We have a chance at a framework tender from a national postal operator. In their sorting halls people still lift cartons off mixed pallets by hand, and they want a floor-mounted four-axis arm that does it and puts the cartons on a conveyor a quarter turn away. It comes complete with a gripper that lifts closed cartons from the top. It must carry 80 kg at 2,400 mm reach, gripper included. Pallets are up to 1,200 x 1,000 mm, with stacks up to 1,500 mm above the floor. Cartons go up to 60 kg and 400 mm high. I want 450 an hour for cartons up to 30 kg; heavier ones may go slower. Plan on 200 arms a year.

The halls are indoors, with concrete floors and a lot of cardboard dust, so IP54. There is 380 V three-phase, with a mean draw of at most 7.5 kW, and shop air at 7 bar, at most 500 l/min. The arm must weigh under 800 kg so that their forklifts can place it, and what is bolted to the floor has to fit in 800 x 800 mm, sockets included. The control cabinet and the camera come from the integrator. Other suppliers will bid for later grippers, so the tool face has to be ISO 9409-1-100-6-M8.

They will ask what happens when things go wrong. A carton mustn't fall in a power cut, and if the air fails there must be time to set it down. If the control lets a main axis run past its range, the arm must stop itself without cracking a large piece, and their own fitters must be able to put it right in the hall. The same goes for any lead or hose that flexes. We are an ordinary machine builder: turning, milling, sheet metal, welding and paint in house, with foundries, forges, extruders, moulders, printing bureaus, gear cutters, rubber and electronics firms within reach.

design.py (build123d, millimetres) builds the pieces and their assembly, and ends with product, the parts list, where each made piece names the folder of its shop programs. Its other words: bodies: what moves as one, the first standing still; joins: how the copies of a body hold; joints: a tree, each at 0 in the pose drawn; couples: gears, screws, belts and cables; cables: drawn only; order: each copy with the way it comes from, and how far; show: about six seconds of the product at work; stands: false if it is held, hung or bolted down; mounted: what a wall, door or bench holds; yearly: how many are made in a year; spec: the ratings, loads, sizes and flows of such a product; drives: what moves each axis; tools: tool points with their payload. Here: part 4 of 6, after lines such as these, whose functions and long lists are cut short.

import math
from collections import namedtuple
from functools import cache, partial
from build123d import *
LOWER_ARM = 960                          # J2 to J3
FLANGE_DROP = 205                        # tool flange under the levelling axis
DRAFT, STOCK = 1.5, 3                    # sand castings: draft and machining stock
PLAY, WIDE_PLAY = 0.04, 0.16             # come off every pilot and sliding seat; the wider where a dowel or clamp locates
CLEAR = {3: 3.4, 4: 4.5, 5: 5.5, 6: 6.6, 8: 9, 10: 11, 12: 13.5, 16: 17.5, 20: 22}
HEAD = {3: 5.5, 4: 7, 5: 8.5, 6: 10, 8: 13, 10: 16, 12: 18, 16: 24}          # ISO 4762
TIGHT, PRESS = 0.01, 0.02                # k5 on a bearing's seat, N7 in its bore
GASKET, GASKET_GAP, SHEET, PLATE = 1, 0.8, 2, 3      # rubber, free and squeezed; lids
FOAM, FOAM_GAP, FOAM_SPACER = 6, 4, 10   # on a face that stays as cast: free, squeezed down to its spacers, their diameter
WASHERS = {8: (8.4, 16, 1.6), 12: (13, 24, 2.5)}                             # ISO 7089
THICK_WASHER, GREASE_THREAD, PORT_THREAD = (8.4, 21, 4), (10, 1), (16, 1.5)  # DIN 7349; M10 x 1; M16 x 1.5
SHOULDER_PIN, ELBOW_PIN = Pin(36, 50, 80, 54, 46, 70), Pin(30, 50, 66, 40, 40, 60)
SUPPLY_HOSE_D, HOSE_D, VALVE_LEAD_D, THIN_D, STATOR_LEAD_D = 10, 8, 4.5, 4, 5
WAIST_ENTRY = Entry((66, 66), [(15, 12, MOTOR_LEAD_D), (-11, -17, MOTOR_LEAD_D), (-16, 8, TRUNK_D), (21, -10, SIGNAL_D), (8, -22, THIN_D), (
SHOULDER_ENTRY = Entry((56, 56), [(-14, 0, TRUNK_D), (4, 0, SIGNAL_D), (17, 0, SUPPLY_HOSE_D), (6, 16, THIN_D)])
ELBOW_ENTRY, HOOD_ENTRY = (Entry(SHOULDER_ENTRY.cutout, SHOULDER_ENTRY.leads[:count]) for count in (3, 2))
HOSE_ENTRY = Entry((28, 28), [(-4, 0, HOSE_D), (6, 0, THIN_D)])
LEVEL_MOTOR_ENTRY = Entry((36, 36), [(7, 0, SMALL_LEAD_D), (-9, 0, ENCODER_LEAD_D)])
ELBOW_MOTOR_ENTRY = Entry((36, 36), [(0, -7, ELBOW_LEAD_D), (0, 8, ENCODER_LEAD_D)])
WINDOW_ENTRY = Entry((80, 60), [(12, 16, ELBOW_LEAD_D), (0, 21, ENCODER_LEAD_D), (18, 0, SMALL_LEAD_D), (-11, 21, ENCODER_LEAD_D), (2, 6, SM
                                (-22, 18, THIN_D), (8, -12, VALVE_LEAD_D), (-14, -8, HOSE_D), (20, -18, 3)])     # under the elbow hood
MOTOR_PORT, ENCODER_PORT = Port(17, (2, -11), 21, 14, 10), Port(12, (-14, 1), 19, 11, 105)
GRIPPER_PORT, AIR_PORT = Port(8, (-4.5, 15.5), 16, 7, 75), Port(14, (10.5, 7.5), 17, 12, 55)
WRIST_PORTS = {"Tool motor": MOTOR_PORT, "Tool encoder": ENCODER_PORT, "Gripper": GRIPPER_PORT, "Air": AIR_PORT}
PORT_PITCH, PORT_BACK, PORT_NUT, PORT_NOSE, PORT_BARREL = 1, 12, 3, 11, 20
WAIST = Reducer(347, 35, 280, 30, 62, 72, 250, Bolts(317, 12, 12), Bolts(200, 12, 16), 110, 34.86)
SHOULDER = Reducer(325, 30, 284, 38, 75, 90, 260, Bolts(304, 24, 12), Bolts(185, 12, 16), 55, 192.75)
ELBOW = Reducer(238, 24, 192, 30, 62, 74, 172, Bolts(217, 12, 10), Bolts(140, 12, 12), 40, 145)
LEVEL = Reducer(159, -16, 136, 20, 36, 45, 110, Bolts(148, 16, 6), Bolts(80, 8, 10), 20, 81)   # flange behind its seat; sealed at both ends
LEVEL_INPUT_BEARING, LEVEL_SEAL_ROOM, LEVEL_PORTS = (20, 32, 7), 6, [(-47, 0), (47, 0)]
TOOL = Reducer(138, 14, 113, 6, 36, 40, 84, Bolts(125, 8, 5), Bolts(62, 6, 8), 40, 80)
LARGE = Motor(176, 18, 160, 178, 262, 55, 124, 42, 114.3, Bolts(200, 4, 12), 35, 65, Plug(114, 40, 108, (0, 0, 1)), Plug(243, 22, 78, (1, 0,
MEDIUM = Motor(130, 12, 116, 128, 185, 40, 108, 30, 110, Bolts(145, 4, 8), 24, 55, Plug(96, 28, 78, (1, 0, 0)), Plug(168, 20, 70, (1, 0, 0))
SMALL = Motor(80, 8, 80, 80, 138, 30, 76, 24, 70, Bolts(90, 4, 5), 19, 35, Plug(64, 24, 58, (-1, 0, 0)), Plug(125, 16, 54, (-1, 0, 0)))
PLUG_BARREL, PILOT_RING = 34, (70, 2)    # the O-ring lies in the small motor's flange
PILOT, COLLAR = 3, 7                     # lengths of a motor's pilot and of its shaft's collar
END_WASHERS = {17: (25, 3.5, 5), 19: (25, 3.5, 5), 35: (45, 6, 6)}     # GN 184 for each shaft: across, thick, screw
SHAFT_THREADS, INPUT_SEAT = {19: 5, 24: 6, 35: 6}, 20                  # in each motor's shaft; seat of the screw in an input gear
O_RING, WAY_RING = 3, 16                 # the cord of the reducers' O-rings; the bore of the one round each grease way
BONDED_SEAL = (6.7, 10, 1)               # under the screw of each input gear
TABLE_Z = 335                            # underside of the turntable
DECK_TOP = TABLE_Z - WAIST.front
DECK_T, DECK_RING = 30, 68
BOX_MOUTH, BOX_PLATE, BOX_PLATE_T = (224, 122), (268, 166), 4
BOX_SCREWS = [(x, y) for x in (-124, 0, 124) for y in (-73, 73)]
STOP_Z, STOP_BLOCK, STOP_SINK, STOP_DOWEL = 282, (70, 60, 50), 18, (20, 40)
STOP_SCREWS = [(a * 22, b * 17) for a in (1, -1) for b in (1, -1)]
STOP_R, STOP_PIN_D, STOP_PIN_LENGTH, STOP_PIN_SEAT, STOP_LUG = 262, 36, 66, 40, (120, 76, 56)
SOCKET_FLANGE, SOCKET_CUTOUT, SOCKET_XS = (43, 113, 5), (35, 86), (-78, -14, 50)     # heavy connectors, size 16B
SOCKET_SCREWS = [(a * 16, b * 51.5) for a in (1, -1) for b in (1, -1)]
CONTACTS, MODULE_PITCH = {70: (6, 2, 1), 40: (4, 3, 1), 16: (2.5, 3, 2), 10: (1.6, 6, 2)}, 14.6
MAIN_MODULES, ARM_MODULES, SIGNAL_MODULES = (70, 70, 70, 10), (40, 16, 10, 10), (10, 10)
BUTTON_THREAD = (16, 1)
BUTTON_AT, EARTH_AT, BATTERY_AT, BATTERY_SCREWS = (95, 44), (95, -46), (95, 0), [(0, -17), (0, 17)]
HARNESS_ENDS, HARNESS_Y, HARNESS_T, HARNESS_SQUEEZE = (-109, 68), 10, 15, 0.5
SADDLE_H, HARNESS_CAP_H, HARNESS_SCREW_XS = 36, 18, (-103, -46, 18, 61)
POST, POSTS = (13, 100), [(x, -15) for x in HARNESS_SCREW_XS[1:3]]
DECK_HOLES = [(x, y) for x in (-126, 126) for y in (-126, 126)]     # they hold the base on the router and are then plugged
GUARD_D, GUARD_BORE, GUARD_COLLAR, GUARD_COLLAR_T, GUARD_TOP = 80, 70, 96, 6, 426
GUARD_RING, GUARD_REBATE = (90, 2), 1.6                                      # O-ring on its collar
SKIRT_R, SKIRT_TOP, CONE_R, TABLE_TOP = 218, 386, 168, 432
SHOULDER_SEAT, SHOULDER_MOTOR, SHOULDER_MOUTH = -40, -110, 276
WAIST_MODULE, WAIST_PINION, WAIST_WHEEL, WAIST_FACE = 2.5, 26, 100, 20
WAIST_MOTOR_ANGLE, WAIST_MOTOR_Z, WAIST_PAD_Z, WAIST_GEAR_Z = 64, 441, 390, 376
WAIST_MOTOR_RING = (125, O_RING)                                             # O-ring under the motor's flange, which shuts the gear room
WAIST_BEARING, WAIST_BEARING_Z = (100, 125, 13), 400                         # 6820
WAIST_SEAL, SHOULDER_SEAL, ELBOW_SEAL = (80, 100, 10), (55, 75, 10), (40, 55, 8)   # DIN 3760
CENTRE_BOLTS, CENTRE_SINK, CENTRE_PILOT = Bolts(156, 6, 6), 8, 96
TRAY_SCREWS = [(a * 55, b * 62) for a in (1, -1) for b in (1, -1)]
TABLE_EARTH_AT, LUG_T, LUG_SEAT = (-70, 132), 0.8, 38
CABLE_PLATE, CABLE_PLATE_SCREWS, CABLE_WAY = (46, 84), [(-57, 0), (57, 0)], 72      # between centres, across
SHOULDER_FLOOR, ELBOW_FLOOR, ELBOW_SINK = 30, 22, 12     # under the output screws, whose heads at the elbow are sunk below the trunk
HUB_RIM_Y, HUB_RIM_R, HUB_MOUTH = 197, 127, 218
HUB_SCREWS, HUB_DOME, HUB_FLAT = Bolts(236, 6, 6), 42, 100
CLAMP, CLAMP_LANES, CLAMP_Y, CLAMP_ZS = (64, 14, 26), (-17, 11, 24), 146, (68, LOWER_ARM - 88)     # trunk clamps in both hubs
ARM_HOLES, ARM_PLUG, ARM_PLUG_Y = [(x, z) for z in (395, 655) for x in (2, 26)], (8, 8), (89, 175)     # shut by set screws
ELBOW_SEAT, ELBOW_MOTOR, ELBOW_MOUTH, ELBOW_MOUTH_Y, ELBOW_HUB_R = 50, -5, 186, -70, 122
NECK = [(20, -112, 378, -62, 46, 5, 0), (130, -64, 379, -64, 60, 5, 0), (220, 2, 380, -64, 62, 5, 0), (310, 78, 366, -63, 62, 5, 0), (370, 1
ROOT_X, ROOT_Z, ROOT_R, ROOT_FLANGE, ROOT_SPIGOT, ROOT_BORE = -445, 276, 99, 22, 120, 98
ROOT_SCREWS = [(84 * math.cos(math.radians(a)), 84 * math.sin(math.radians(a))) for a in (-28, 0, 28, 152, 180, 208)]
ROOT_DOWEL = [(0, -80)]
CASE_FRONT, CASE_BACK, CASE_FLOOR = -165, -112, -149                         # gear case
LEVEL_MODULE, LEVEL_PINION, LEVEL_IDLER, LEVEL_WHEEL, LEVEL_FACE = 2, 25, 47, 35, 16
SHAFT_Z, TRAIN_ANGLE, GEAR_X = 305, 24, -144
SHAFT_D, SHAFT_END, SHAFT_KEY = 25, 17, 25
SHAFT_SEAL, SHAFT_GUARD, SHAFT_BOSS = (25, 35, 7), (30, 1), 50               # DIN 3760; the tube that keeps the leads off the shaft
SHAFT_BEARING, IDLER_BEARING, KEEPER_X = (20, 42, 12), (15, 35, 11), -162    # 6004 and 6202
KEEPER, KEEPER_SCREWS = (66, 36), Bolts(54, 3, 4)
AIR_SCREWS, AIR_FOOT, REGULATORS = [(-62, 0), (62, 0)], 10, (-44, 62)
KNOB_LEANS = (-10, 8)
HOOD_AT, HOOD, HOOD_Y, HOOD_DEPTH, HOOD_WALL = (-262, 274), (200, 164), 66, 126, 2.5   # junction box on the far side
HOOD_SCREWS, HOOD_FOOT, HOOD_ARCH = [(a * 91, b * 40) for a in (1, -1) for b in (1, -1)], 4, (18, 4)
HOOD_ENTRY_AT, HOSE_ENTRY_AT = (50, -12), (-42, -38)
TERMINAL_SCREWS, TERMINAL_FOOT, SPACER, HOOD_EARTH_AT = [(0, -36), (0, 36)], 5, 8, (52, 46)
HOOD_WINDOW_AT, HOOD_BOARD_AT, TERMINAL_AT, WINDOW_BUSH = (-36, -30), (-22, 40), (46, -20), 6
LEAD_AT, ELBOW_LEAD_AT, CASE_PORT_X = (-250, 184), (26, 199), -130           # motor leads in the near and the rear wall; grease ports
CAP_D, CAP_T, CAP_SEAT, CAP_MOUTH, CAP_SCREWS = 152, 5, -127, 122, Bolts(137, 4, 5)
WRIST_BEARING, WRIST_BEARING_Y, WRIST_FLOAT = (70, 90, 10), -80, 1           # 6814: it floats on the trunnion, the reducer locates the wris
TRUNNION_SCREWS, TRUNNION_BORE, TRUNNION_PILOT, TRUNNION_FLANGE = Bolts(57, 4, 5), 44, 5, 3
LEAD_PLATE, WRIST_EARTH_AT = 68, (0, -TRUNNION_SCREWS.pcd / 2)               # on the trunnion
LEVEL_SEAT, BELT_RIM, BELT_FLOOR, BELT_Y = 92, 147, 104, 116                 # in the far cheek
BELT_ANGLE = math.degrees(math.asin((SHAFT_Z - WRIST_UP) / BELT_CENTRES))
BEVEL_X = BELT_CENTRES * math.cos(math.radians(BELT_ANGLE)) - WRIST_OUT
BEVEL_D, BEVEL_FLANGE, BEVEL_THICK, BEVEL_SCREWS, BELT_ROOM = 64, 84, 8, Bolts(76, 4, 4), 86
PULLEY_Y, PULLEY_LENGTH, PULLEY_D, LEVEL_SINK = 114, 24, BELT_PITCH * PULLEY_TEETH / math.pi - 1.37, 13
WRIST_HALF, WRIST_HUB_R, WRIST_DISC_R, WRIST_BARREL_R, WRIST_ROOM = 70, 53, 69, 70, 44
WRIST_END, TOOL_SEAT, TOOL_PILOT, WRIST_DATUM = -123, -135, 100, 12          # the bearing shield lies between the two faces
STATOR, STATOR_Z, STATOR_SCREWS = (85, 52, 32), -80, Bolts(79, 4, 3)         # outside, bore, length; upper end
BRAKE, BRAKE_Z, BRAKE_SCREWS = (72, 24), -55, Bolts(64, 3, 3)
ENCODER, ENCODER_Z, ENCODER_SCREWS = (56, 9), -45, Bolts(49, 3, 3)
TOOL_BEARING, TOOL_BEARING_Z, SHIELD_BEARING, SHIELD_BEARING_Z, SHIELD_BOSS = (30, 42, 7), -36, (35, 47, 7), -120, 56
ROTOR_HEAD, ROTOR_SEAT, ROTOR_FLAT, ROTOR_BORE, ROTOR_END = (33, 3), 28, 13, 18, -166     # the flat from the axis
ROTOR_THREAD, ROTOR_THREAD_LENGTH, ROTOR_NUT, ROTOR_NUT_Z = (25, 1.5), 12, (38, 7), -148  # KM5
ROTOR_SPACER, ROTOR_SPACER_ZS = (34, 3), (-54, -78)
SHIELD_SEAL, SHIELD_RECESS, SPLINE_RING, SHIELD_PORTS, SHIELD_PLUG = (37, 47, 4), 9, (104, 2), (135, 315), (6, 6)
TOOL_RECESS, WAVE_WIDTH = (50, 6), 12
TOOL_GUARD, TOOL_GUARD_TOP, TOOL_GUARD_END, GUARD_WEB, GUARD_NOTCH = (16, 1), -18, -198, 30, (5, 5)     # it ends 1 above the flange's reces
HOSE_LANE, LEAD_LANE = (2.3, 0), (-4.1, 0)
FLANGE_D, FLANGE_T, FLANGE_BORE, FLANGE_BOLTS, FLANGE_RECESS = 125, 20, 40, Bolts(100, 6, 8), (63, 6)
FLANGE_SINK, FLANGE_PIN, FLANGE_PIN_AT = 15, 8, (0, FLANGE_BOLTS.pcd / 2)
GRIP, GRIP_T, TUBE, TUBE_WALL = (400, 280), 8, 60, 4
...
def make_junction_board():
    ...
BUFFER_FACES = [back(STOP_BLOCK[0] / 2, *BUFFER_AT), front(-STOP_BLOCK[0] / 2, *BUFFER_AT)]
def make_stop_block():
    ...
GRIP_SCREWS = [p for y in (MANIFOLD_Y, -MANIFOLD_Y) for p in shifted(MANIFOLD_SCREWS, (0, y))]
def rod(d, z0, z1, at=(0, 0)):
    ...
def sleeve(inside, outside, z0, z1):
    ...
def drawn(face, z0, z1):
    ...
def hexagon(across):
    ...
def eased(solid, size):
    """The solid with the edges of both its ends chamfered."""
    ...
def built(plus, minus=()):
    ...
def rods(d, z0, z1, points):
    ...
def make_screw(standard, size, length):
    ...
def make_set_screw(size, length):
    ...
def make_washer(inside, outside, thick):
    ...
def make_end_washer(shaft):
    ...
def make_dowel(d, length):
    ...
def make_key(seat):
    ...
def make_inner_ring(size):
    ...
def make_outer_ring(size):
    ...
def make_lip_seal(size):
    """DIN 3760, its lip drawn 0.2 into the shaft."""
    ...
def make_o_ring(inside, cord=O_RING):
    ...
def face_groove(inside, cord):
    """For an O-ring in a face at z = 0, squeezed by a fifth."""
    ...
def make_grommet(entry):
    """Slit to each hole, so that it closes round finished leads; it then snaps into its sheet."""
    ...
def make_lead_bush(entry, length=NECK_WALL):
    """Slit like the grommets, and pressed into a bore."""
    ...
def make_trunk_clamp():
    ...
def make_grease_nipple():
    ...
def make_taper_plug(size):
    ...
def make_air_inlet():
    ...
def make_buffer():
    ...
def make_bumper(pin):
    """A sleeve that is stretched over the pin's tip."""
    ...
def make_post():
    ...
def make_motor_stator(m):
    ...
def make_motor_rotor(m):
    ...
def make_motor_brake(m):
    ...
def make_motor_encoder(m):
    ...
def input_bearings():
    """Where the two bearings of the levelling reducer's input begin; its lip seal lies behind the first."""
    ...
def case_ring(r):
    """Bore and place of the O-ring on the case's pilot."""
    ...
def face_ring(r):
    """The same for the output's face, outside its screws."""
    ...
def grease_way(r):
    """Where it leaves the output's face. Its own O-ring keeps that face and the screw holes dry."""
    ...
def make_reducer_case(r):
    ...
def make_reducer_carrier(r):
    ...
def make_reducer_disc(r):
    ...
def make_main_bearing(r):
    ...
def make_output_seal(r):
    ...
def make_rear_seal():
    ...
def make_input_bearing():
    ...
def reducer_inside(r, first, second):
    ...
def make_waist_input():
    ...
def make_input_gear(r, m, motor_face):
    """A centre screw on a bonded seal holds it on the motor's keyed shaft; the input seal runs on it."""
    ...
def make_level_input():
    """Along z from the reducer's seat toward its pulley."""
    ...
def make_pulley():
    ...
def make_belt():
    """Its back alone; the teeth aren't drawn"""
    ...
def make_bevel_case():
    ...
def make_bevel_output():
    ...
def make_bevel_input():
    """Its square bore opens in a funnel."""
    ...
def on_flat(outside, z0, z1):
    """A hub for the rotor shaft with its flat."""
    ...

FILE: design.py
def make_wave_generator():
    """Its hub has a land for the shield's seal and a journal for the shield's bearing."""
    top = TOOL_SEAT + TOOL.back - 1
    return built([on_flat(TOOL.out - 4.2, top - WAVE_WIDTH, top), on_flat(TOOL.sleeve, ROTOR_NUT_Z, top - 1), on_flat(SHIELD_SEAL[0], top - 1, SHIELD_BEARING_Z), on_flat(SHIELD_BEARING[0] + TIGHT, top - 1, ROTOR_FOOT)])


def make_rotor_nut():
    across, high = ROTOR_NUT
    return built([eased(sleeve(ROTOR_THREAD[0], across, -high, 0), 0.5)], [drawn(Face.make_rect(4, 5).moved(Rot(0, 0, 90 * k) * Pos(across / 2, 0)), -high, 0) for k in range(4)])


def make_tool_stator():
    return built([eased(sleeve(STATOR[1], STATOR[0] - PLAY, STATOR_Z - STATOR[2], STATOR_Z), 0.5)], rods(CLEAR[3], STATOR_Z - STATOR[2], STATOR_Z, ring(STATOR_SCREWS)))


def make_tool_rotor():
    return on_flat(STATOR[1] - 1.2, ROTOR_FOOT, ROTOR_SPACER_ZS[1] - ROTOR_SPACER[1])


def screwed_ring(size, top, inside, bolts, sink):
    """A ring that hangs under top by three sunk screws."""
    points, bottom = [(y, x) for x, y in ring(bolts, False)], top - size[1]
    return built([eased(sleeve(inside, size[0], bottom, top), 0.4)], [*rods(CLEAR[3], bottom, top, points), *rods(HEAD[3] + 0.5, bottom, bottom + sink, points)])


BRAKE_SINK, ENCODER_SINK = 4, 3


def make_tool_brake():
    return screwed_ring(BRAKE, BRAKE_Z, 44.2, BRAKE_SCREWS, BRAKE_SINK)


def make_brake_hub():
    return on_flat(44, ROTOR_SPACER_ZS[1], ROTOR_SPACER_ZS[0] - ROTOR_SPACER[1])


def make_tool_encoder():
    return screwed_ring(ENCODER, ENCODER_Z, 39, ENCODER_SCREWS, ENCODER_SINK)


def make_encoder_ring():
    return built([on_flat(38, ROTOR_SPACER_ZS[0], ENCODER_Z - 3), sleeve(ROTOR_SEAT, ROTOR_HEAD[0], ENCODER_Z - 3, ROTOR_TOP)])


# Electrics and air
def make_socket(modules):
    wide, long, thick = SOCKET_FLANGE
    hood = drawn(oblong(wide, long - 20, 5), thick - 1, 29)
    lever = [drawn(oblong(3, 62, 1).moved(Pos(x, 0)), 9, 33) for x in (-wide / 2 - 1, wide / 2 + 1)]
    pins = [rod(d, 14, 26, ((i + 0.5 - across / 2) * 30 / across, (k + 0.5 - len(modules) / 2 + (j + 0.5) / along - 0.5) * MODULE_PITCH))
            for k, (d, across, along) in enumerate(map(CONTACTS.get, modules)) for i in range(across) for j in range(along)]
    return built([drawn(oblong(wide, long, 4), 0, thick), hood, *lever, drawn(oblong(SOCKET_CUTOUT[0] - 1, SOCKET_CUTOUT[1] - 2, 2), -18, 1)],
                 [built([drawn(oblong(wide - 9, long - 29, 2), 14, 29)], pins), *rods(CLEAR[4], 0, thick, SOCKET_SCREWS)])


def make_port_socket(port):
    """It comes through the lead plate from behind."""
    return built([rod(port.d - 2, -PORT_BACK, 0), rod(port.d + 3, -2, 0), rod(port.d, 0, PORT_NOSE)], [rod(port.d - 3, PORT_NOSE - 6, PORT_NOSE)])


def make_port_nut(port):
    return built([eased(sleeve(port.d, port.d + 4, SHEET, SHEET + PORT_NUT), 0.4)])


def make_port_plug(port):
    start, top = SHEET + PORT_NUT + 1, port.high + port.barrel / 2 + 0.5
    barrel = back(0, 0, port.high).location * eased(rod(port.barrel, 0, PORT_BARREL), 1)
    return built([eased(rod(port.d + 4, start, PORT_NOSE + 2), 0.5), eased(rod(port.d + 2, PORT_NOSE, top), 1.5), barrel], [rod(port.d, start, PORT_NOSE)])


def make_button():
    return built([rod(BUTTON_THREAD[0], -8, 0), rod(13, -28, -8), eased(rod(20, 0, 4), 0.8), rod(12, 4, 6)])


def make_ring_lug(size):
    """A crimped ring terminal, its barrel toward -x."""
    barrel = front(-size - 2, 0, 3).location
    return built([rod(2 * size - 1, 0, LUG_T), drawn(Face.make_rect(size + 6, 4).moved(Pos(-size / 2 - 3, 0)), 0, LUG_T), barrel * rod(6, 0, 8)], [rod(size + 0.4, 0, LUG_T), barrel * rod(4, 1, 8)])


def make_cable_clamp():
    """A P-clip for the wrist's earth wire, its loop toward -y."""
    out = ring(TRUNNION_SCREWS)[-1][1] - WRIST_EARTH_AT[1]
    loop = back(-3, -out, 2.5).location
    return built([rod(9, 0, LUG_T), drawn(Face.make_rect(6, out).moved(Pos(0, -out / 2)), 0, LUG_T), loop * rod(4.6, 0, 6)], [rod(5.3, 0, LUG_T), loop * rod(3, 0, 6)])


def make_nut(size, across, high):
    return built([drawn(hexagon(across), 0, high) & eased(rod(across / math.sqrt(3) * 2, 0, high), 0.8)], [rod(size, 0, high)])


def make_battery():
    return built([eased(drawn(oblong(26, 44, 3), -30, 0), 1)], rods(3, -9, 0, BATTERY_SCREWS))


def make_terminal_block():
    ways = [drawn(Face.make_rect(8, 3).moved(Pos(x, 5 * k + 2.5)), 22, 32) for x in (-8, 8) for k in range(-6, 6)]
    return built([drawn(oblong(30, 82, 2), 0, TERMINAL_FOOT), drawn(Face.make_rect(30, 62), 0, 32)], [*rods(CLEAR[4], 0, TERMINAL_FOOT, TERMINAL_SCREWS), *ways])


AIR_AXIS, AIR_BLOCK, RECEIVER, REGULATOR = 48, (166, 45, 98), (86, 140), (94, 50)


def make_air_unit():
    half = AIR_BLOCK[1] / 2
    block = near(half, 0, AIR_BLOCK[2] / 2).location * eased(drawn(oblong(AIR_BLOCK[0], AIR_BLOCK[2], 14), 0, AIR_BLOCK[1]), 2)
    receiver = [eased(rod(RECEIVER[0], -3, RECEIVER[1] - 6), 3), eased(rod(RECEIVER[0] - 34, RECEIVER[1] - 8, RECEIVER[1]), 1.5)]
    heads = [far(half, x, AIR_AXIS + 1).location * part for x in REGULATORS for part in (eased(rod(REGULATOR[0], -3, REGULATOR[1] - 12), 3), eased(rod(REGULATOR[0] - 16, 0, REGULATOR[1]), 3))]
    ports = [far(half, x, AIR_AXIS + 1).location * sleeve(d, d + 6, REGULATOR[1] - 1, REGULATOR[1] + 12) for x, d in zip(REGULATORS, (HOSE_D, SUPPLY_HOSE_D))]
    return built([block, *(near(-half, 0, AIR_AXIS).location * part for part in receiver), *heads, *ports],
                 [*rods(CLEAR[6], 0, AIR_FOOT, AIR_SCREWS), *rods(HEAD[6] + 1, AIR_FOOT, AIR_BLOCK[2], AIR_SCREWS), *(spot * rod(12, 0, 10) for spot in KNOB_SEATS)])


KNOB_SEATS = [Pos(x, AIR_BLOCK[1] / 2 + 22, AIR_AXIS + 1) * Rot(0, lean, 0) * Pos(0, 0, REGULATOR[0] / 2 - 3) for x, lean in zip(REGULATORS, KNOB_LEANS)]


def make_regulator_knob():
    return built([rod(12, 0, 22), eased(rod(21, 20, 42), 3)])


UNION_COLLAR = (UNION_CORE + 6, -14, -8)


def fittings(side, y, air, lead):
    """A push-in fitting and a socket on a face across y, each at x and z."""
    return [side(y, *at).location * sleeve(inside, outside, -2, FITTING[1]) for at, inside, outside in ((air, HOSE_D, FITTING[0]), (lead, THIN_D, 10))]


def make_union_housing():
    (across, long), (collar, low, high) = UNION, UNION_COLLAR
    ports = [part for side, way in ((near, -1), (far, 1)) for part in fittings(side, way * across / 2, (0, UNION_OUTLET_Z), (0, UNION_SOCKET_Z))]
    return built([eased(rod(across, -long, -1), 1), eased(rod(UNION_FLANGE[0], -UNION_FLANGE[1], 0), 0.5), eased(rod(FLANGE_BORE - 8 - PLAY, -1, 5), 0.5), *ports],
                 [rod(UNION_CORE + 0.1, 4 - long, 5), rod(collar + 0.1, low - PLAY, high + PLAY), *rods(CLEAR[4], -UNION_FLANGE[1], 0, ring(UNION_SCREWS))])


def make_union_core():
    """The guard tube enters its nose, and a pin there the tube's notch."""
    floor = TOOL_GUARD_END + FLANGE_DROP + GRIP_T - 1
    nose = built([eased(rod(UNION_NOSE[0], 0, UNION_NOSE[1]), 0.5)], [turned([(0, floor), *bore(floor, [(TOOL_GUARD[0] + 0.1, UNION_NOSE[1] - floor)], 1)[1:], (0, UNION_NOSE[1])]), rod(TOOL_GUARD[0] + 0.1, floor, floor + 2)])
    pin = outward(TOOL_GUARD[0] / 2, 90, floor + GUARD_NOTCH[0]).location * rod(GUARD_NOTCH[1] - 0.1, -TOOL_GUARD[1], 2)
    return built([rod(UNION_CORE, 5 - UNION[1], 5), rod(*UNION_COLLAR), nose, pin], [rod(HOSE_D, floor - 16, floor, HOSE_LANE)])


def make_ejector():
    """Air and lead come in at one side, the vacuum port lies under its middle, and the silencer blows out at the other side."""
    long, wide, high = EJECTOR
    x, z = SILENCER_AT
    ways = [rod(CHANNEL_W, 0, z), front(8, 0, z).location * rod(CHANNEL_W, 0, long / 2 + 4), far(0, x, z).location * rod(12, 0, wide)]
    return built([drawn(oblong(long - 36, EJECTOR_FOOT[0], 4), 0, EJECTOR_FOOT[1]), drawn(oblong(long, wide, 3), 0, high), *fittings(near, -wide / 2, EJECTOR_INLET, EJECTOR_SOCKET)],
                 [*ways, face_groove(*EJECTOR_RING), *rods(CLEAR[4], 0, EJECTOR_FOOT[1], EJECTOR_SCREWS)])


@cache
def make_cup():
    r = CUP_D / 2
    bellows = [(2.5, -5), (8, -5), (r - 1, -11), (r - 1, -13), (9, -18), (r, 1 - CUP_H), (r, -CUP_H), (r - 1.5, -CUP_H), (7, -18), (r - 3, -12), (7, -7), (2.5, -7)]
    return built([rod(8, 0, CUP_STEM), drawn(hexagon(13), -5, 0), turned(bellows)], [rod(5, -6, CUP_STEM)])


# ---------------------------------------------------------------- Where the joints' parts stand
def on(link, face):
    return link * face.location


def lifted(at, by):
    return at * Pos(0, 0, by)


TABLE_AT = Location()
WAIST_CASE_AT, WAIST_CARRIER_AT = on(TABLE_AT, down(TABLE_Z, turn=WAIST_MOTOR_ANGLE)), on(BASE_AT, down(TABLE_Z))
SHOULDER_CASE_AT, SHOULDER_CARRIER_AT = on(TABLE_AT, far(SHOULDER_SEAT, *J2)), on(LOWER_AT, far(SHOULDER_SEAT))
ELBOW_CASE_AT, ELBOW_CARRIER_AT = on(FORE_AT, far(ELBOW_SEAT)), on(LOWER_AT, far(ELBOW_SEAT, 0, LOWER_ARM))
LEVEL_CASE_AT, LEVEL_CARRIER_AT = on(FORE_AT, near(LEVEL_SEAT, *PIVOT)), on(WRIST_AT, near(LEVEL_SEAT))
WAIST_MOTOR_IN, SHOULDER_MOTOR_IN = on(TABLE_AT, down(WAIST_MOTOR_Z, *WAIST_MOTOR_AT, WAIST_MOTOR_ANGLE)), on(TABLE_AT, far(SHOULDER_MOTOR, *J2))
ELBOW_MOTOR_IN, ELBOW_ROTOR_IN = (on(FORE_AT, far(ELBOW_MOTOR, turn=turn)) for turn in (90, 0))
LEVEL_MOTOR_IN, LEVEL_ROTOR_IN = (on(FORE_AT, back(CASE_FRONT, *PINION_AT, turn)) for turn in (180, 180 + TRAIN_ANGLE))
CENTRE_GEAR_AT = on(TABLE_AT, up(WAIST_GEAR_Z, turn=WAIST_MOTOR_ANGLE + 180 / WAIST_WHEEL))
SHAFT_IN, IDLER_IN = (on(FORE_AT, back(0, *at, 180 + TRAIN_ANGLE)) for at in (SHAFT_AT, IDLER_AT))     # z is the forearm's x
PIVOT_IN, BEVEL_IN = (on(FORE_AT, far(0, *at)) for at in (PIVOT, (BEVEL_X, SHAFT_Z)))                  # z is its y
TRUNNION_AT = on(WRIST_AT, near(TRUNNION_PILOT - WRIST_HALF))
LEAD_PLATE_AT = lifted(TRUNNION_AT, TRUNNION_LENGTH)
WRIST_LUG_AT = LEAD_PLATE_AT * Pos(*WRIST_EARTH_AT, SHEET) * Rot(0, 0, 180)
TRUNNION_SEATS = [LEAD_PLATE_AT * Pos(*at, SHEET) for at in ring(TRUNNION_SCREWS)]     # the last one holds the cable clamp too
PANEL_AT, CABLE_PLATE_AT = lifted(on(BASE_AT, BOX_FACE), FOAM_GAP), lifted(TABLE_AT, TABLE_TOP + STOCK + FOAM_GAP)
STOP_AT, ELBOW_PIN_AT, SHOULDER_PIN_PLACES = on(BASE_AT, STOP_FACE), on(FORE_AT, ELBOW_STOP_FACE), [on(TABLE_AT, face) for face in (FORWARD_STOP, BACK_STOP)]
BUFFER_PLACES, HARNESS_AT = [on(STOP_AT, face) for face in BUFFER_FACES], lifted(PANEL_AT, -POST[1] - THICK_WASHER[2] - HARNESS_T)
WAY_RING_PLACES = [at * Pos(*grease_way(r), face_ring(r)[1]) for at, r in ((WAIST_CARRIER_AT, WAIST), (SHOULDER_CARRIER_AT, SHOULDER), (ELBOW_CARRIER_AT, ELBOW))]
INPUT_SEATS = [lifted(at, INPUT_SEAT) for at in (SHOULDER_CASE_AT, ELBOW_CASE_AT)]
PORTS_AT = {port: LEAD_PLATE_AT * Pos(*port.at) * Rot(0, 0, port.heading) for port in WRIST_PORTS.values()}
TRAY_LID_AT, CASE_LID_AT = lifted(on(TABLE_AT, TRAY_FACE), GASKET_GAP), lifted(on(FORE_AT, back(CASE_BACK)), GASKET_GAP)
HUB_RIMS = [lifted(on(LOWER_AT, far(HUB_RIM_Y, 0, z)), GASKET_GAP) for z in (0, LOWER_ARM)]
HUB_COVERS = [lifted(rim, HUB_DOME) * Rot(180, 0, 0) for rim in HUB_RIMS]
HOOD_IN, BELT_LID_AT, CAP_AT = (lifted(on(FORE_AT, face), GASKET_GAP) for face in (HOOD_FACE, BELT_FACE, near(CAP_SEAT, *PIVOT)))
HOOD_BOARD_IN, TERMINAL_IN = (on(FORE_AT, HOOD_FACE) * Pos(*at) for at in (HOOD_BOARD_AT, TERMINAL_AT))
AIR_AT = on(FORE_AT, AIR_FACE)
AIR_INLET_AT = lifted(on(BASE_AT, AIR_INLET_FACE), 0.5)
FLANGE_AT = lifted(WRIST_AT, -FLANGE_DROP)
HUB_AT = lifted(FLANGE_AT, FLANGE_T)
PLATE_AT = lifted(FLANGE_AT, -GRIP_T)
LID_PLACES = [PLATE_AT * Rot(0, 0, turn) * Pos(0, -MANIFOLD_Y, -TUBE - LID_T) for turn in (0, 180)]
MANIFOLD_PLACES = [lifted(lid, -GASKET_GAP - MANIFOLD_T) for lid in LID_PLACES]
EJECTOR_PLACES = [lid * Pos(*PORT_AT, LID_T) for lid in LID_PLACES]
UNDER_LID = Pos(0, 0, -(GASKET + GASKET_GAP) / 2)       # a gasket is drawn as sold, reaching into both faces
UNDER_PLATE = Pos(0, 0, -(FOAM + FOAM_GAP) / 2)
WASHER_PLACES = {"waist": lifted(WAIST_MOTOR_IN, COLLAR + WAIST_DRIVER.start + WAIST_DRIVER.face), "pinion": lifted(LEVEL_ROTOR_IN, COLLAR + LEVEL_DRIVER.start + LEVEL_DRIVER.face),
                 "wheel": lifted(SHAFT_IN, GEAR_X + LEVEL_FACE), "bevel": lifted(BEVEL_IN, PULLEY_Y + PULLEY_LENGTH), "reducer": lifted(PIVOT_IN, PULLEY_Y + PULLEY_LENGTH)}
NIPPLE_PLACES = [Pos(*WAIST_NIPPLE[0], TABLE_TOP), on(TABLE_AT, near(SHOULDER_MOTOR, *J2)) * Pos(*SHOULDER_NIPPLE[0]), on(FORE_AT, near(ELBOW_MOTOR)) * Pos(*ELBOW_NIPPLE[0]), on(FORE_AT, CASE_INLET)]
PLUG_PLACES = [lifted(SHOULDER_CARRIER_AT, SHOULDER.front + SHOULDER_FLOOR - 2), lifted(ELBOW_CARRIER_AT, ELBOW.front + ELBOW_FLOOR - 2), Pos(*WAIST_PLUG[0], TABLE_TOP), lifted(on(FORE_AT, CASE_OUTLET), -1),
               *(BASE_AT * Pos(*at, DECK_TOP + 6) for at in DECK_HOLES), on(TABLE_AT, near(SHOULDER_MOTOR, *J2)) * Pos(*SHOULDER_PLUG[0])]
ARM_PLUG_PLACES = [on(LOWER_AT, side(y, *at)) for side, y in zip((near, far), ARM_PLUG_Y) for at in ARM_HOLES]
SPACER_PLACES = [plate_at * Pos(*at, -FOAM_GAP) for plate_at, points in ((PANEL_AT, BOX_SCREWS), (CABLE_PLATE_AT, CABLE_PLATE_SCREWS)) for at in points]
SHOULDER_ENTRY_IN, ELBOW_ENTRY_IN = (lifted(rim, HUB_DOME) for rim in HUB_RIMS)
HOOD_ENTRY_IN, HOSE_ENTRY_IN = (HOOD_IN * Pos(*at, HOOD_DEPTH - SHEET) for at in (HOOD_ENTRY_AT, HOSE_ENTRY_AT))
TRAY_ENTRY_IN = TRAY_LID_AT * Rot(0, 0, 90) * Pos(*TRAY_ENTRY_AT)
LEVEL_ENTRY_IN, ELBOW_MOTOR_ENTRY_IN, WINDOW_ENTRY_IN = (on(FORE_AT, face) for face in (near(NECK[2][3], *LEAD_AT), ELBOW_LEAD_FACE, WINDOW_FACE))
CLAMP_PLACES = [on(LOWER_AT, face) for face in CLAMP_FACES]
ROOT_BACK = on(FORE_AT, back(ROOT_X + ROOT_FLANGE, 0, ROOT_Z))
BASE_LUG_AT, TABLE_LUG_AT = PANEL_AT * Pos(*EARTH_AT) * Rot(180, 0, 0), Pos(*TABLE_EARTH_AT, TABLE_TOP) * Rot(0, 0, 45)
HOOD_LUG_AT = on(FORE_AT, HOOD_FACE) * Pos(*HOOD_EARTH_AT) * Rot(0, 0, 135)
ARM_LUG_AT, DECK_LUG_AT = on(LOWER_AT, ARM_EARTH_FACE) * Rot(0, 0, 180), on(BASE_AT, DECK_EARTH_FACE)
EARTH_LUGS = [TABLE_LUG_AT, HOOD_LUG_AT, ARM_LUG_AT, DECK_LUG_AT]
IDLER_WASHER_AT = lifted(IDLER_IN, GEAR_X + 2 + IDLER_BEARING[2])

# ---------------------------------------------------------------- Screws, each set by the face that its heads bear on
# Those of reducers, stops, gears and pulleys are class 12.9 and go in with thread locker; the others are 8.8, the countersunk ones 10.9.
Screws = namedtuple("Screws", "body faces points size length standard", defaults=("ISO4762",))
FLIP, CENTRE = Rot(180, 0, 0), [(0, 0)]
motor_screws = lambda body, at, m, length: Screws(body, [lifted(at, -m.thick) * FLIP], ring(m.bolts), m.bolts.size, length)
case_screws = lambda body, at, r, length: Screws(body, [lifted(at, r.thick) * (FLIP if r.thick < 0 else Location())], ring(r.case_bolts), r.case_bolts.size, length)
output_screws = lambda body, at, r, floor, length: Screws(body, [lifted(at, r.front + floor)], ring(r.out_bolts), r.out_bolts.size, length)
end_screw = lambda body, key, shaft, length: Screws(body, [lifted(WASHER_PLACES[key], END_WASHERS[shaft][1])], CENTRE, END_WASHERS[shaft][2], length, "ISO10642")
earth_screw = lambda body, lug: Screws(body, [lifted(lug, LUG_T + 0.7)], CENTRE, 6, 10)
SCREWS = {
    "Waist carrier screw": output_screws("base", WAIST_CARRIER_AT, WAIST, DECK_RING, 90),
    "Stop block screw": Screws("base", [lifted(STOP_AT, STOP_BLOCK[2] - STOP_SINK)], STOP_SCREWS, 12, 50),
    "Connector plate screw": Screws("base", [lifted(PANEL_AT, BOX_PLATE_T)], BOX_SCREWS, 6, 16),
    "Socket screw": Screws("base", [PANEL_AT * Pos(x, 0, BOX_PLATE_T + SOCKET_FLANGE[2]) for x in SOCKET_XS], SOCKET_SCREWS, 4, 10),
    "Post screw": Screws("base", [lifted(PANEL_AT, BOX_PLATE_T)], POSTS, 8, 16, "ISO7380"),
    "Harness saddle screw": Screws("base", [HARNESS_AT * Pos(*at, -THICK_WASHER[2]) * FLIP for at in POSTS], CENTRE, 8, 35),
    "Harness cap screw": Screws("base", [lifted(on(HARNESS_AT, HARNESS_SPLIT), HARNESS_CAP_H)], HARNESS_SCREWS, 5, 30),
    "Battery screw": Screws("base", [PANEL_AT * Pos(*BATTERY_AT, BOX_PLATE_T)], BATTERY_SCREWS, 3, 10),
    "Earth screw": Screws("base", [lifted(PANEL_AT, BOX_PLATE_T + WASHERS[8][2])], [EARTH_AT], 8, 16),
    "Base earth screw": earth_screw("base", DECK_LUG_AT),
    "Turntable earth screw": earth_screw("turntable", TABLE_LUG_AT),
    "Waist case screw": case_screws("turntable", WAIST_CASE_AT, WAIST, 55),

    "Stop pin screw": Screws("turntable", [lifted(TABLE_AT, STOP_LUG_TOP - 2)], [STOP_PIN_AT], 10, 30),
    "Waist motor screw": motor_screws("turntable", WAIST_MOTOR_IN, LARGE, 35),
    "Shoulder case screw": case_screws("turntable", SHOULDER_CASE_AT, SHOULDER, 50),
    "Shoulder motor screw": motor_screws("turntable", SHOULDER_MOTOR_IN, LARGE, 35),
    "Turntable board screw": Screws("turntable", [lifted(on(TABLE_AT, TRAY_SEAT), BOARD_T)], BOARD_HOLES, 3, 8),
    "Junction lid screw": Screws("turntable", [lifted(TRAY_LID_AT, SHEET)], TRAY_SCREWS, 5, 10, "ISO7380"),
    "Cable plate screw": Screws("turntable", [lifted(CABLE_PLATE_AT, SHEET)], CABLE_PLATE_SCREWS, 5, 16, "ISO7380"),
    "Centre gear screw": Screws("waist input", [lifted(CENTRE_GEAR_AT, WAIST_FACE - CENTRE_SINK)], ring(CENTRE_BOLTS), 6, 20),
    "Waist pinion screw": end_screw("waist rotor", "waist", LARGE.shaft, 20),
    "Shoulder input screw": Screws("shoulder rotor", [lifted(INPUT_SEATS[0], BONDED_SEAL[2])], CENTRE, SHAFT_THREADS[LARGE.shaft], 40),
    "Elbow input screw": Screws("elbow rotor", [lifted(INPUT_SEATS[1], BONDED_SEAL[2])], CENTRE, SHAFT_THREADS[MEDIUM.shaft], 35),
    "Shoulder output screw": output_screws("lower arm", SHOULDER_CARRIER_AT, SHOULDER, SHOULDER_FLOOR, 55),
    "Elbow output screw": output_screws("lower arm", ELBOW_CARRIER_AT, ELBOW, ELBOW_FLOOR - ELBOW_SINK, 30),
    "Arm earth screw": earth_screw("lower arm", ARM_LUG_AT),
    "Trunk clamp screw": Screws("lower arm", [lifted(at, CLAMP[2]) for at in CLAMP_PLACES], CENTRE, 6, 35),
    "Hub cover screw": Screws("lower arm", [lifted(rim, SHEET) for rim in HUB_RIMS], ring(HUB_SCREWS), 6, 12, "ISO7380"),
    "Elbow case screw": case_screws("forearm", ELBOW_CASE_AT, ELBOW, 45),
    "Elbow motor screw": motor_screws("forearm", ELBOW_MOTOR_IN, MEDIUM, 25),
    "Forearm screw": Screws("forearm", [lifted(ROOT_BACK, WASHERS[12][2])], ROOT_SCREWS, 12, 45),
    "Levelling motor screw": motor_screws("forearm", LEVEL_MOTOR_IN, SMALL, 16),
    "Keeper screw": Screws("forearm", [on(FORE_AT, back(KEEPER_X + PLATE, *SHAFT_AT))], ring(KEEPER_SCREWS), 4, 10),
    "Idler screw": Screws("forearm", [lifted(IDLER_WASHER_AT, THICK_WASHER[2])], CENTRE, 8, 40),
    "Gear case screw": Screws("forearm", [lifted(CASE_LID_AT, PLATE)], CASE_SCREWS, 5, 12, "ISO7380"),
    "Levelling case screw": case_screws("forearm", LEVEL_CASE_AT, LEVEL, 30),
    "Bevel gearbox screw": Screws("forearm", [on(FORE_AT, far(BELT_FLOOR + BEVEL_THICK, BEVEL_X, SHAFT_Z, BELT_ANGLE))], ring(BEVEL_SCREWS, False), 4, 16),
    "Belt lid screw": Screws("forearm", [lifted(BELT_LID_AT, SHEET)], BELT_SCREWS, 4, 10, "ISO7380"),
    "Wrist cap screw": Screws("forearm", [lifted(CAP_AT, CAP_T)], ring(CAP_SCREWS), 5, 12, "ISO10642"),
    "Elbow board screw": Screws("forearm", [lifted(HOOD_BOARD_IN, SPACER + BOARD_T)], BOARD_HOLES, 3, 16),
    "Elbow earth screw": earth_screw("forearm", HOOD_LUG_AT),
    "Terminal screw": Screws("forearm", [lifted(TERMINAL_IN, TERMINAL_FOOT)], TERMINAL_SCREWS, 4, 12),
    "Hood screw": Screws("forearm", [lifted(HOOD_IN, HOOD_FOOT)], HOOD_SCREWS, 5, 12),
    "Air unit screw": Screws("forearm", [lifted(AIR_AT, AIR_FOOT)], AIR_SCREWS, 6, 20),
    "Levelling pinion screw": end_screw("levelling rotor", "pinion", SMALL.shaft, 20),
    "Levelling wheel screw": end_screw("levelling shaft", "wheel", SHAFT_END, 16),
    "Bevel pulley screw": end_screw("bevel output", "bevel", SHAFT_END, 16),
    "Reducer pulley screw": end_screw("levelling input", "reducer", SHAFT_END, 16),
    "Levelling output screw": Screws("wrist", [lifted(LEVEL_CARRIER_AT, LEVEL_SINK - LEVEL.back) * FLIP], ring(LEVEL.out_bolts), LEVEL.out_bolts.size, 70),
    "Trunnion screw": Screws("wrist", [*TRUNNION_SEATS[:-1], lifted(TRUNNION_SEATS[-1], LUG_T)], CENTRE, 5, 40),
    "Wrist earth screw": Screws("wrist", [lifted(WRIST_LUG_AT, LUG_T + 0.6)], CENTRE, 5, 40),
    "Encoder screw": Screws("wrist", [on(WRIST_AT, down(ENCODER_Z - ENCODER[1] + ENCODER_SINK, turn=90))], ring(ENCODER_SCREWS, False), 3, 16),
    "Brake screw": Screws("wrist", [on(WRIST_AT, down(BRAKE_Z - BRAKE[1] + BRAKE_SINK, turn=90))], ring(BRAKE_SCREWS, False), 3, 25),
    "Stator screw": Screws("wrist", [on(WRIST_AT, down(STATOR_Z - STATOR[2]))], ring(STATOR_SCREWS), 3, 40),
    "Tool case screw": case_screws("wrist", on(WRIST_AT, down(TOOL_SEAT)), TOOL, 40),
    "Flange screw": Screws("tool", [lifted(FLANGE_AT, FLANGE_SINK) * FLIP], ring(TOOL.out_bolts), 8, 25),
    "Gripper screw": Screws("tool", [lifted(PLATE_AT * FLIP, WASHERS[8][2])], ring(FLANGE_BOLTS, False), FLANGE_BOLTS.size, 25),
    "Union screw": Screws("tool", [lifted(PLATE_AT * FLIP, UNION_FLANGE[1])], ring(UNION_SCREWS), 4, 10),
    "Manifold lid screw": Screws("tool", [lifted(lid, LID_T) for lid in LID_PLACES], LID_SCREWS, 4, 12, "ISO10642"),
    "Ejector screw": Screws("tool", [lifted(at, EJECTOR_FOOT[1]) for at in EJECTOR_PLACES], EJECTOR_SCREWS, 4, 8),
    "Manifold screw": Screws("tool", [lifted(at, MANIFOLD_SINK) * FLIP for at in MANIFOLD_PLACES], MANIFOLD_SCREWS, 6, 40),
    "Gripper release screw": Screws("tool", [FLANGE_AT], GRIP_SCREWS, 6, 20, "ISO10642"),
}


def screws(name):
    s = SCREWS[name]
    return [face * Pos(*point) * make_screw(s.standard, s.size, s.length) for face in s.faces for point in s.points]


if __name__ == "__main__":
    assembly = Compound(children=[
        BASE_AT * make_base(),  # Base-1
        lifted(BASE_AT, DECK_TOP - GUARD_COLLAR_T) * make_waist_guard_tube(),  # Waist guard tube-1
        lifted(BASE_AT, DECK_TOP - GUARD_REBATE / 2) * make_o_ring(*GUARD_RING),  # Guard tube O-ring-1
        STOP_AT * make_stop_block(),  # Stop block-1
        lifted(STOP_AT, -STOP_DOWEL[1] / 2) * make_dowel(*STOP_DOWEL),  # Stop dowel-1
        *[at * make_buffer() for at in BUFFER_PLACES],  # Buffer
        lifted(on(BASE_AT, GALLERY_FACE), -1) * make_taper_plug(PORT_THREAD[0]),  # Gallery plug-1
        AIR_INLET_AT * make_air_inlet(),  # Air inlet-1
        PANEL_AT * UNDER_PLATE * make_connector_gasket(),  # Connector gasket-1
        *[at * make_washer(6.4, FOAM_SPACER, FOAM_GAP) for at in SPACER_PLACES],  # Gasket spacer
        PANEL_AT * make_connector_plate(),  # Connector plate-1
        PANEL_AT * Pos(SOCKET_XS[0], 0, BOX_PLATE_T) * make_socket(MAIN_MODULES),  # Socket-1
        PANEL_AT * Pos(SOCKET_XS[1], 0, BOX_PLATE_T) * make_socket(ARM_MODULES),  # Arm socket-1
        PANEL_AT * Pos(SOCKET_XS[2], 0, BOX_PLATE_T) * make_socket(SIGNAL_MODULES),  # Signal socket-1
        *[PANEL_AT * Pos(*at) * make_post() for at in POSTS],  # Harness post
        HARNESS_AT * make_harness_saddle(),  # Harness saddle-1
        *[HARNESS_AT * Pos(*at, z) * make_washer(*THICK_WASHER) for z in (HARNESS_T, -THICK_WASHER[2]) for at in POSTS],  # Saddle washer
        HARNESS_AT * make_harness_cap(),  # Harness cap-1
        PANEL_AT * Pos(*BUTTON_AT, BOX_PLATE_T) * make_button(),  # Brake release button-1
        PANEL_AT * Pos(*BATTERY_AT) * make_battery(),  # Encoder battery-1
        PANEL_AT * Pos(*EARTH_AT, BOX_PLATE_T) * make_washer(*WASHERS[8]),  # Earth washer-1
        BASE_LUG_AT * make_ring_lug(8),  # Base earth lug-1
        lifted(BASE_LUG_AT, LUG_T) * make_washer(8.4, 15, 0.8),  # Base lock washer-1
        lifted(BASE_LUG_AT, LUG_T + 0.8) * make_nut(8, 13, 6.8),  # Earth nut-1

        WAIST_CASE_AT * make_reducer_case(WAIST),  # Waist reducer case-1
        WAIST_CARRIER_AT * make_reducer_carrier(WAIST),  # Waist reducer carrier-1
        *[WAIST_CARRIER_AT * at * make_reducer_disc(WAIST) for at in reducer_inside(WAIST, 1, 2)],  # Waist reducer disc
        *[WAIST_CASE_AT * at * make_main_bearing(WAIST) for at in reducer_inside(WAIST, 0, 3)],  # Waist main bearing
        WAIST_CASE_AT * make_output_seal(WAIST),  # Waist output seal-1
        lifted(CENTRE_GEAR_AT, TABLE_Z - WAIST_GEAR_Z) * FLIP * make_waist_input(),  # Waist reducer input-1
        lifted(WAIST_CASE_AT, case_ring(WAIST)[1]) * make_o_ring(case_ring(WAIST)[0]),  # Waist case O-ring-1
        lifted(WAIST_CARRIER_AT, face_ring(WAIST)[1]) * make_o_ring(face_ring(WAIST)[0]),  # Waist face O-ring-1
        *[at * make_o_ring(WAY_RING) for at in WAY_RING_PLACES],  # Grease way O-ring
        CENTRE_GEAR_AT * make_centre_gear(),  # Centre gear-1
        Pos(0, 0, WAIST_BEARING_Z) * make_inner_ring(WAIST_BEARING),  # Centre bearing inner-1
        Pos(0, 0, WAIST_BEARING_Z) * make_outer_ring(WAIST_BEARING),  # Centre bearing outer-1
        Pos(0, 0, WAIST_BEARING_Z + WAIST_BEARING[2] + 2 + WAIST_SEAL[2]) * FLIP * make_lip_seal(WAIST_SEAL),  # Guard tube seal-1
        TABLE_AT * make_turntable(),  # Turntable-1
        Pos(*STOP_PIN_AT, TABLE_Z - STOP_PIN_LENGTH) * make_stop_pin(),  # Stop pin-1
        *[at * make_ring_lug(6) for at in EARTH_LUGS],  # Earth lug
        *[lifted(at, LUG_T) * make_washer(6.4, 11, 0.7) for at in EARTH_LUGS],  # Lock washer
        WAIST_MOTOR_IN * make_motor_stator(LARGE),  # Waist motor stator-1
        WAIST_MOTOR_IN * make_motor_rotor(LARGE),  # Waist motor rotor-1
        WAIST_MOTOR_IN * make_motor_brake(LARGE),  # Waist motor brake-1
        WAIST_MOTOR_IN * make_motor_encoder(LARGE),  # Waist motor encoder-1
        lifted(WAIST_MOTOR_IN, 0.3 * WAIST_MOTOR_RING[1]) * make_o_ring(*WAIST_MOTOR_RING),  # Waist motor O-ring-1
        lifted(WAIST_MOTOR_IN, COLLAR) * make_waist_pinion(),  # Waist pinion-1
        WASHER_PLACES["waist"] * make_end_washer(LARGE.shaft),  # Large end washer-1
        on(TABLE_AT, TRAY_SEAT) * make_junction_board(),  # Junction board-1
        TRAY_LID_AT * UNDER_LID * make_junction_gasket(),  # Junction gasket-1
        TRAY_LID_AT * make_junction_lid(),  # Junction lid-1
        TRAY_ENTRY_IN * make_grommet(TRAY_ENTRY),  # Junction grommet-1
        CABLE_PLATE_AT * UNDER_PLATE * make_cable_gasket(),  # Cable gasket-1
        CABLE_PLATE_AT * make_cable_plate(),  # Cable plate-1
        CABLE_PLATE_AT * make_grommet(WAIST_ENTRY),  # Waist grommet-1
        *[at * make_grease_nipple() for at in NIPPLE_PLACES],  # Grease nipple

        SHOULDER_CASE_AT * make_reducer_case(SHOULDER),  # Shoulder reducer case-1
        SHOULDER_CARRIER_AT * make_reducer_carrier(SHOULDER),  # Shoulder reducer carrier-1
        *[SHOULDER_CARRIER_AT * at * make_reducer_disc(SHOULDER) for at in reducer_inside(SHOULDER, 1, 2)],  # Shoulder reducer disc
        *[SHOULDER_CASE_AT * at * make_main_bearing(SHOULDER) for at in reducer_inside(SHOULDER, 0, 3)],  # Shoulder main bearing
        SHOULDER_CASE_AT * make_output_seal(SHOULDER),  # Shoulder output seal-1
        SHOULDER_CASE_AT * make_input_gear(SHOULDER, LARGE, SHOULDER_MOTOR - SHOULDER_SEAT),  # Shoulder reducer input-1
        lifted(SHOULDER_CASE_AT, case_ring(SHOULDER)[1]) * make_o_ring(case_ring(SHOULDER)[0]),  # Shoulder case O-ring-1
        lifted(SHOULDER_CARRIER_AT, face_ring(SHOULDER)[1]) * make_o_ring(face_ring(SHOULDER)[0]),  # Shoulder face O-ring-1
        lifted(SHOULDER_MOTOR_IN, PILOT + 5) * make_lip_seal(SHOULDER_SEAL),  # Shoulder input seal-1
        SHOULDER_MOTOR_IN * make_motor_stator(LARGE),  # Large motor stator-1
        SHOULDER_MOTOR_IN * make_motor_rotor(LARGE),  # Large motor rotor-1
        SHOULDER_MOTOR_IN * make_motor_brake(LARGE),  # Large motor brake-1
        SHOULDER_MOTOR_IN * make_motor_encoder(LARGE),  # Large motor encoder-1
        *[at * make_washer(*BONDED_SEAL) for at in INPUT_SEATS],  # Bonded seal
        *[at * make_shoulder_stop_pin() for at in SHOULDER_PIN_PLACES],  # Shoulder stop pin
        *[at * make_bumper(SHOULDER_PIN) for at in SHOULDER_PIN_PLACES],  # Shoulder bumper
        LOWER_AT * make_lower_arm(),  # Lower arm-1
        *[at * make_taper_plug(GREASE_THREAD[0]) for at in PLUG_PLACES],  # Grease plug
        *[at * make_set_screw(*ARM_PLUG) for at in ARM_PLUG_PLACES],  # Arm plug
        *[at * make_trunk_clamp() for at in CLAMP_PLACES],  # Trunk clamp
        *[rim * UNDER_LID * make_hub_gasket() for rim in HUB_RIMS],  # Hub gasket
        *[at * make_hub_cover() for at in HUB_COVERS],  # Hub cover
        SHOULDER_ENTRY_IN * make_grommet(SHOULDER_ENTRY),  # Shoulder grommet-1
        ELBOW_ENTRY_IN * make_grommet(ELBOW_ENTRY),  # Elbow grommet-1

        ELBOW_CASE_AT * make_reducer_case(ELBOW),  # Elbow reducer case-1
        ELBOW_CARRIER_AT * make_reducer_carrier(ELBOW),  # Elbow reducer carrier-1
        *[ELBOW_CARRIER_AT * at * make_reducer_disc(ELBOW) for at in reducer_inside(ELBOW, 1, 2)],  # Elbow reducer disc
        *[ELBOW_CASE_AT * at * make_main_bearing(ELBOW) for at in reducer_inside(ELBOW, 0, 3)],  # Elbow main bearing
        ELBOW_CASE_AT * make_output_seal(ELBOW),  # Elbow output seal-1
        ELBOW_CASE_AT * make_input_gear(ELBOW, MEDIUM, ELBOW_MOTOR - ELBOW_SEAT),  # Elbow reducer input-1
        lifted(ELBOW_CASE_AT, case_ring(ELBOW)[1]) * make_o_ring(case_ring(ELBOW)[0]),  # Elbow case O-ring-1
        lifted(ELBOW_CARRIER_AT, face_ring(ELBOW)[1]) * make_o_ring(face_ring(ELBOW)[0]),  # Elbow face O-ring-1
        lifted(ELBOW_MOTOR_IN, PILOT + 4) * make_lip_seal(ELBOW_SEAL),  # Elbow input seal-1
        FORE_AT * make_elbow_housing(),  # Elbow housing-1
        ELBOW_PIN_AT * make_elbow_stop_pin(),  # Elbow stop pin-1
        ELBOW_PIN_AT * make_bumper(ELBOW_PIN),  # Elbow bumper-1
        ELBOW_MOTOR_IN * make_motor_stator(MEDIUM),  # Elbow motor stator-1
        ELBOW_ROTOR_IN * make_motor_rotor(MEDIUM),  # Elbow motor rotor-1
        ELBOW_MOTOR_IN * make_motor_brake(MEDIUM),  # Elbow motor brake-1
        ELBOW_MOTOR_IN * make_motor_encoder(MEDIUM),  # Elbow motor encoder-1
        *[HOOD_BOARD_IN * Pos(*at) * make_washer(3.2, 6, SPACER) for at in BOARD_HOLES],  # Board spacer
        lifted(HOOD_BOARD_IN, SPACER) * make_junction_board(),  # Junction board-2
        TERMINAL_IN * make_terminal_block(),  # Terminal block-1
        HOOD_IN * UNDER_LID * make_hood_gasket(),  # Hood gasket-1
        HOOD_IN * make_elbow_hood(),  # Elbow hood-1
        HOOD_ENTRY_IN * make_grommet(HOOD_ENTRY),  # Hood grommet-1
        HOSE_ENTRY_IN * make_grommet(HOSE_ENTRY),  # Hose grommet-1
        LEVEL_ENTRY_IN * make_lead_bush(LEVEL_MOTOR_ENTRY),  # Lead bush-1
        ELBOW_MOTOR_ENTRY_IN * make_lead_bush(ELBOW_MOTOR_ENTRY),  # Elbow lead bush-1
        WINDOW_ENTRY_IN * make_lead_bush(WINDOW_ENTRY, WINDOW_BUSH),  # Window bush-1
        AIR_AT * make_air_unit(),  # Air unit-1
        *[AIR_AT * at * make_regulator_knob() for at in KNOB_SEATS],  # Regulator knob

        LEVEL_MOTOR_IN * make_motor_stator(SMALL),  # Levelling motor stator-1
        LEVEL_ROTOR_IN * make_motor_rotor(SMALL),  # Levelling motor rotor-1
        LEVEL_MOTOR_IN * make_motor_brake(SMALL),  # Levelling motor brake-1
        LEVEL_MOTOR_IN * make_motor_encoder(SMALL),  # Levelling motor encoder-1
        lifted(LEVEL_MOTOR_IN, -0.3 * PILOT_RING[1]) * make_o_ring(*PILOT_RING),  # Levelling motor O-ring-1
        lifted(LEVEL_ROTOR_IN, COLLAR) * make_levelling_pinion(),  # Levelling pinion-1
        lifted(IDLER_IN, CASE_FLOOR) * make_idler_pin(),  # Idler pin-1
        lifted(IDLER_IN, GEAR_X + 2) * make_inner_ring(IDLER_BEARING),  # Idler bearing inner-1
        lifted(IDLER_IN, GEAR_X + 2) * make_outer_ring(IDLER_BEARING),  # Idler bearing outer-1
        lifted(IDLER_IN, GEAR_X) * make_levelling_idler(),  # Levelling idler-1
        IDLER_WASHER_AT * make_washer(*THICK_WASHER),  # Idler washer-1
        lifted(SHAFT_IN, KEEPER_X) * make_levelling_wheel(),  # Levelling wheel-1
        SHAFT_IN * make_levelling_shaft(),  # Levelling shaft-1
        on(SHAFT_IN, SHAFT_SEAT[0]) * make_key(SHAFT_SEAT),  # Wheel key-1
        lifted(SHAFT_IN, GUARD_FRONT) * make_shaft_guard_tube(),  # Shaft guard tube-1
        lifted(SHAFT_IN, GUARD_X) * make_lip_seal(SHAFT_SEAL),  # Shaft seal-1
        *[lifted(SHAFT_IN, KEEPER_X - k * SHAFT_BEARING[2]) * make_inner_ring(SHAFT_BEARING) for k in (2, 1)],  # Shaft bearing inner
        *[lifted(SHAFT_IN, KEEPER_X - k * SHAFT_BEARING[2]) * make_outer_ring(SHAFT_BEARING) for k in (2, 1)],  # Shaft bearing outer
        on(FORE_AT, back(KEEPER_X, *SHAFT_AT)) * make_bearing_keeper(),  # Bearing keeper-1
        *[WASHER_PLACES[key] * make_end_washer(SHAFT_END) for key in ("pinion", "wheel", "bevel", "reducer")],  # End washer

        CASE_LID_AT * UNDER_LID * make_gear_case_gasket(),  # Gear case gasket-1
        CASE_LID_AT * make_gear_case_lid(),  # Gear case lid-1

        FORE_AT * make_forearm(),  # Forearm-1
        on(FORE_AT, back(ROOT_X, 0, ROOT_Z)) * Pos(*ROOT_DOWEL[0], -12) * make_dowel(10, 24),  # Forearm dowel-1
        *[ROOT_BACK * Pos(*at) * make_washer(*WASHERS[12]) for at in ROOT_SCREWS],  # Forearm washer
        BEVEL_IN * make_bevel_case(),  # Bevel gearbox case-1
        lifted(SHAFT_IN, BEVEL_X) * make_bevel_input(),  # Bevel gearbox input-1
        BEVEL_IN * make_bevel_output(),  # Bevel gearbox output-1
        *[lifted(at, PULLEY_Y) * make_pulley() for at in (BEVEL_IN, PIVOT_IN)],  # Pulley
        lifted(on(FORE_AT, BELT_FACE), BELT_Y - BELT_RIM) * make_belt(),  # Belt-1
        BELT_LID_AT * UNDER_LID * make_belt_gasket(),  # Belt gasket-1
        BELT_LID_AT * make_belt_lid(),  # Belt lid-1
        LEVEL_CASE_AT * make_reducer_case(LEVEL),  # Levelling reducer case-1
        LEVEL_CARRIER_AT * make_reducer_carrier(LEVEL),  # Levelling reducer carrier-1
        *[LEVEL_CARRIER_AT * at * make_reducer_disc(LEVEL) for at in reducer_inside(LEVEL, 1, 2)],  # Levelling reducer disc
        *[LEVEL_CASE_AT * at * make_main_bearing(LEVEL) for at in reducer_inside(LEVEL, 0, 3)],  # Levelling main bearing
        LEVEL_CASE_AT * make_output_seal(LEVEL),  # Levelling output seal-1
        lifted(LEVEL_CASE_AT, -LEVEL.back) * make_rear_seal(),  # Levelling rear seal-1
        lifted(LEVEL_CARRIER_AT, -LEVEL.back) * make_lip_seal(LEVEL_INPUT_BEARING),  # Levelling input seal-1
        *[lifted(LEVEL_CARRIER_AT, z) * make_input_bearing() for z in input_bearings()],  # Levelling input bearing
        *[LEVEL_CARRIER_AT * Pos(*at, -LEVEL.back) * FLIP * make_set_screw(6, 6) for at in LEVEL_PORTS],  # Levelling grease plug
        lifted(PIVOT_IN, LEVEL_SEAT) * make_level_input(),  # Levelling reducer input-1
        lifted(PIVOT_IN, WRIST_BEARING_Y - WRIST_BEARING[2]) * make_inner_ring(WRIST_BEARING),  # Wrist bearing inner-1
        lifted(PIVOT_IN, WRIST_BEARING_Y - WRIST_BEARING[2]) * make_outer_ring(WRIST_BEARING),  # Wrist bearing outer-1
        TRUNNION_AT * make_trunnion(),  # Trunnion-1
        LEAD_PLATE_AT * make_lead_plate(),  # Lead plate-1
        PORTS_AT[MOTOR_PORT] * make_port_socket(MOTOR_PORT),  # Tool motor socket-1
        PORTS_AT[MOTOR_PORT] * make_port_nut(MOTOR_PORT),  # Tool motor socket nut-1
        PORTS_AT[MOTOR_PORT] * make_port_plug(MOTOR_PORT),  # Tool motor plug-1
        PORTS_AT[ENCODER_PORT] * make_port_socket(ENCODER_PORT),  # Tool encoder socket-1
        PORTS_AT[ENCODER_PORT] * make_port_nut(ENCODER_PORT),  # Tool encoder socket nut-1
        PORTS_AT[ENCODER_PORT] * make_port_plug(ENCODER_PORT),  # Tool encoder plug-1
        PORTS_AT[GRIPPER_PORT] * make_port_socket(GRIPPER_PORT),  # Gripper socket-1
        PORTS_AT[GRIPPER_PORT] * make_port_nut(GRIPPER_PORT),  # Gripper socket nut-1
        PORTS_AT[GRIPPER_PORT] * make_port_plug(GRIPPER_PORT),  # Gripper plug-1
        PORTS_AT[AIR_PORT] * make_port_socket(AIR_PORT),  # Air socket-1
        PORTS_AT[AIR_PORT] * make_port_nut(AIR_PORT),  # Air socket nut-1
        PORTS_AT[AIR_PORT] * make_port_plug(AIR_PORT),  # Air plug-1
        TRUNNION_SEATS[-1] * make_cable_clamp(),  # Cable clamp-1
        WRIST_LUG_AT * make_ring_lug(5),  # Wrist earth lug-1
        lifted(WRIST_LUG_AT, LUG_T) * make_washer(5.3, 10, 0.6),  # Wrist lock washer-1
        CAP_AT * UNDER_LID * make_cap_gasket(),  # Cap gasket-1
        CAP_AT * make_wrist_cap(),  # Wrist cap-1
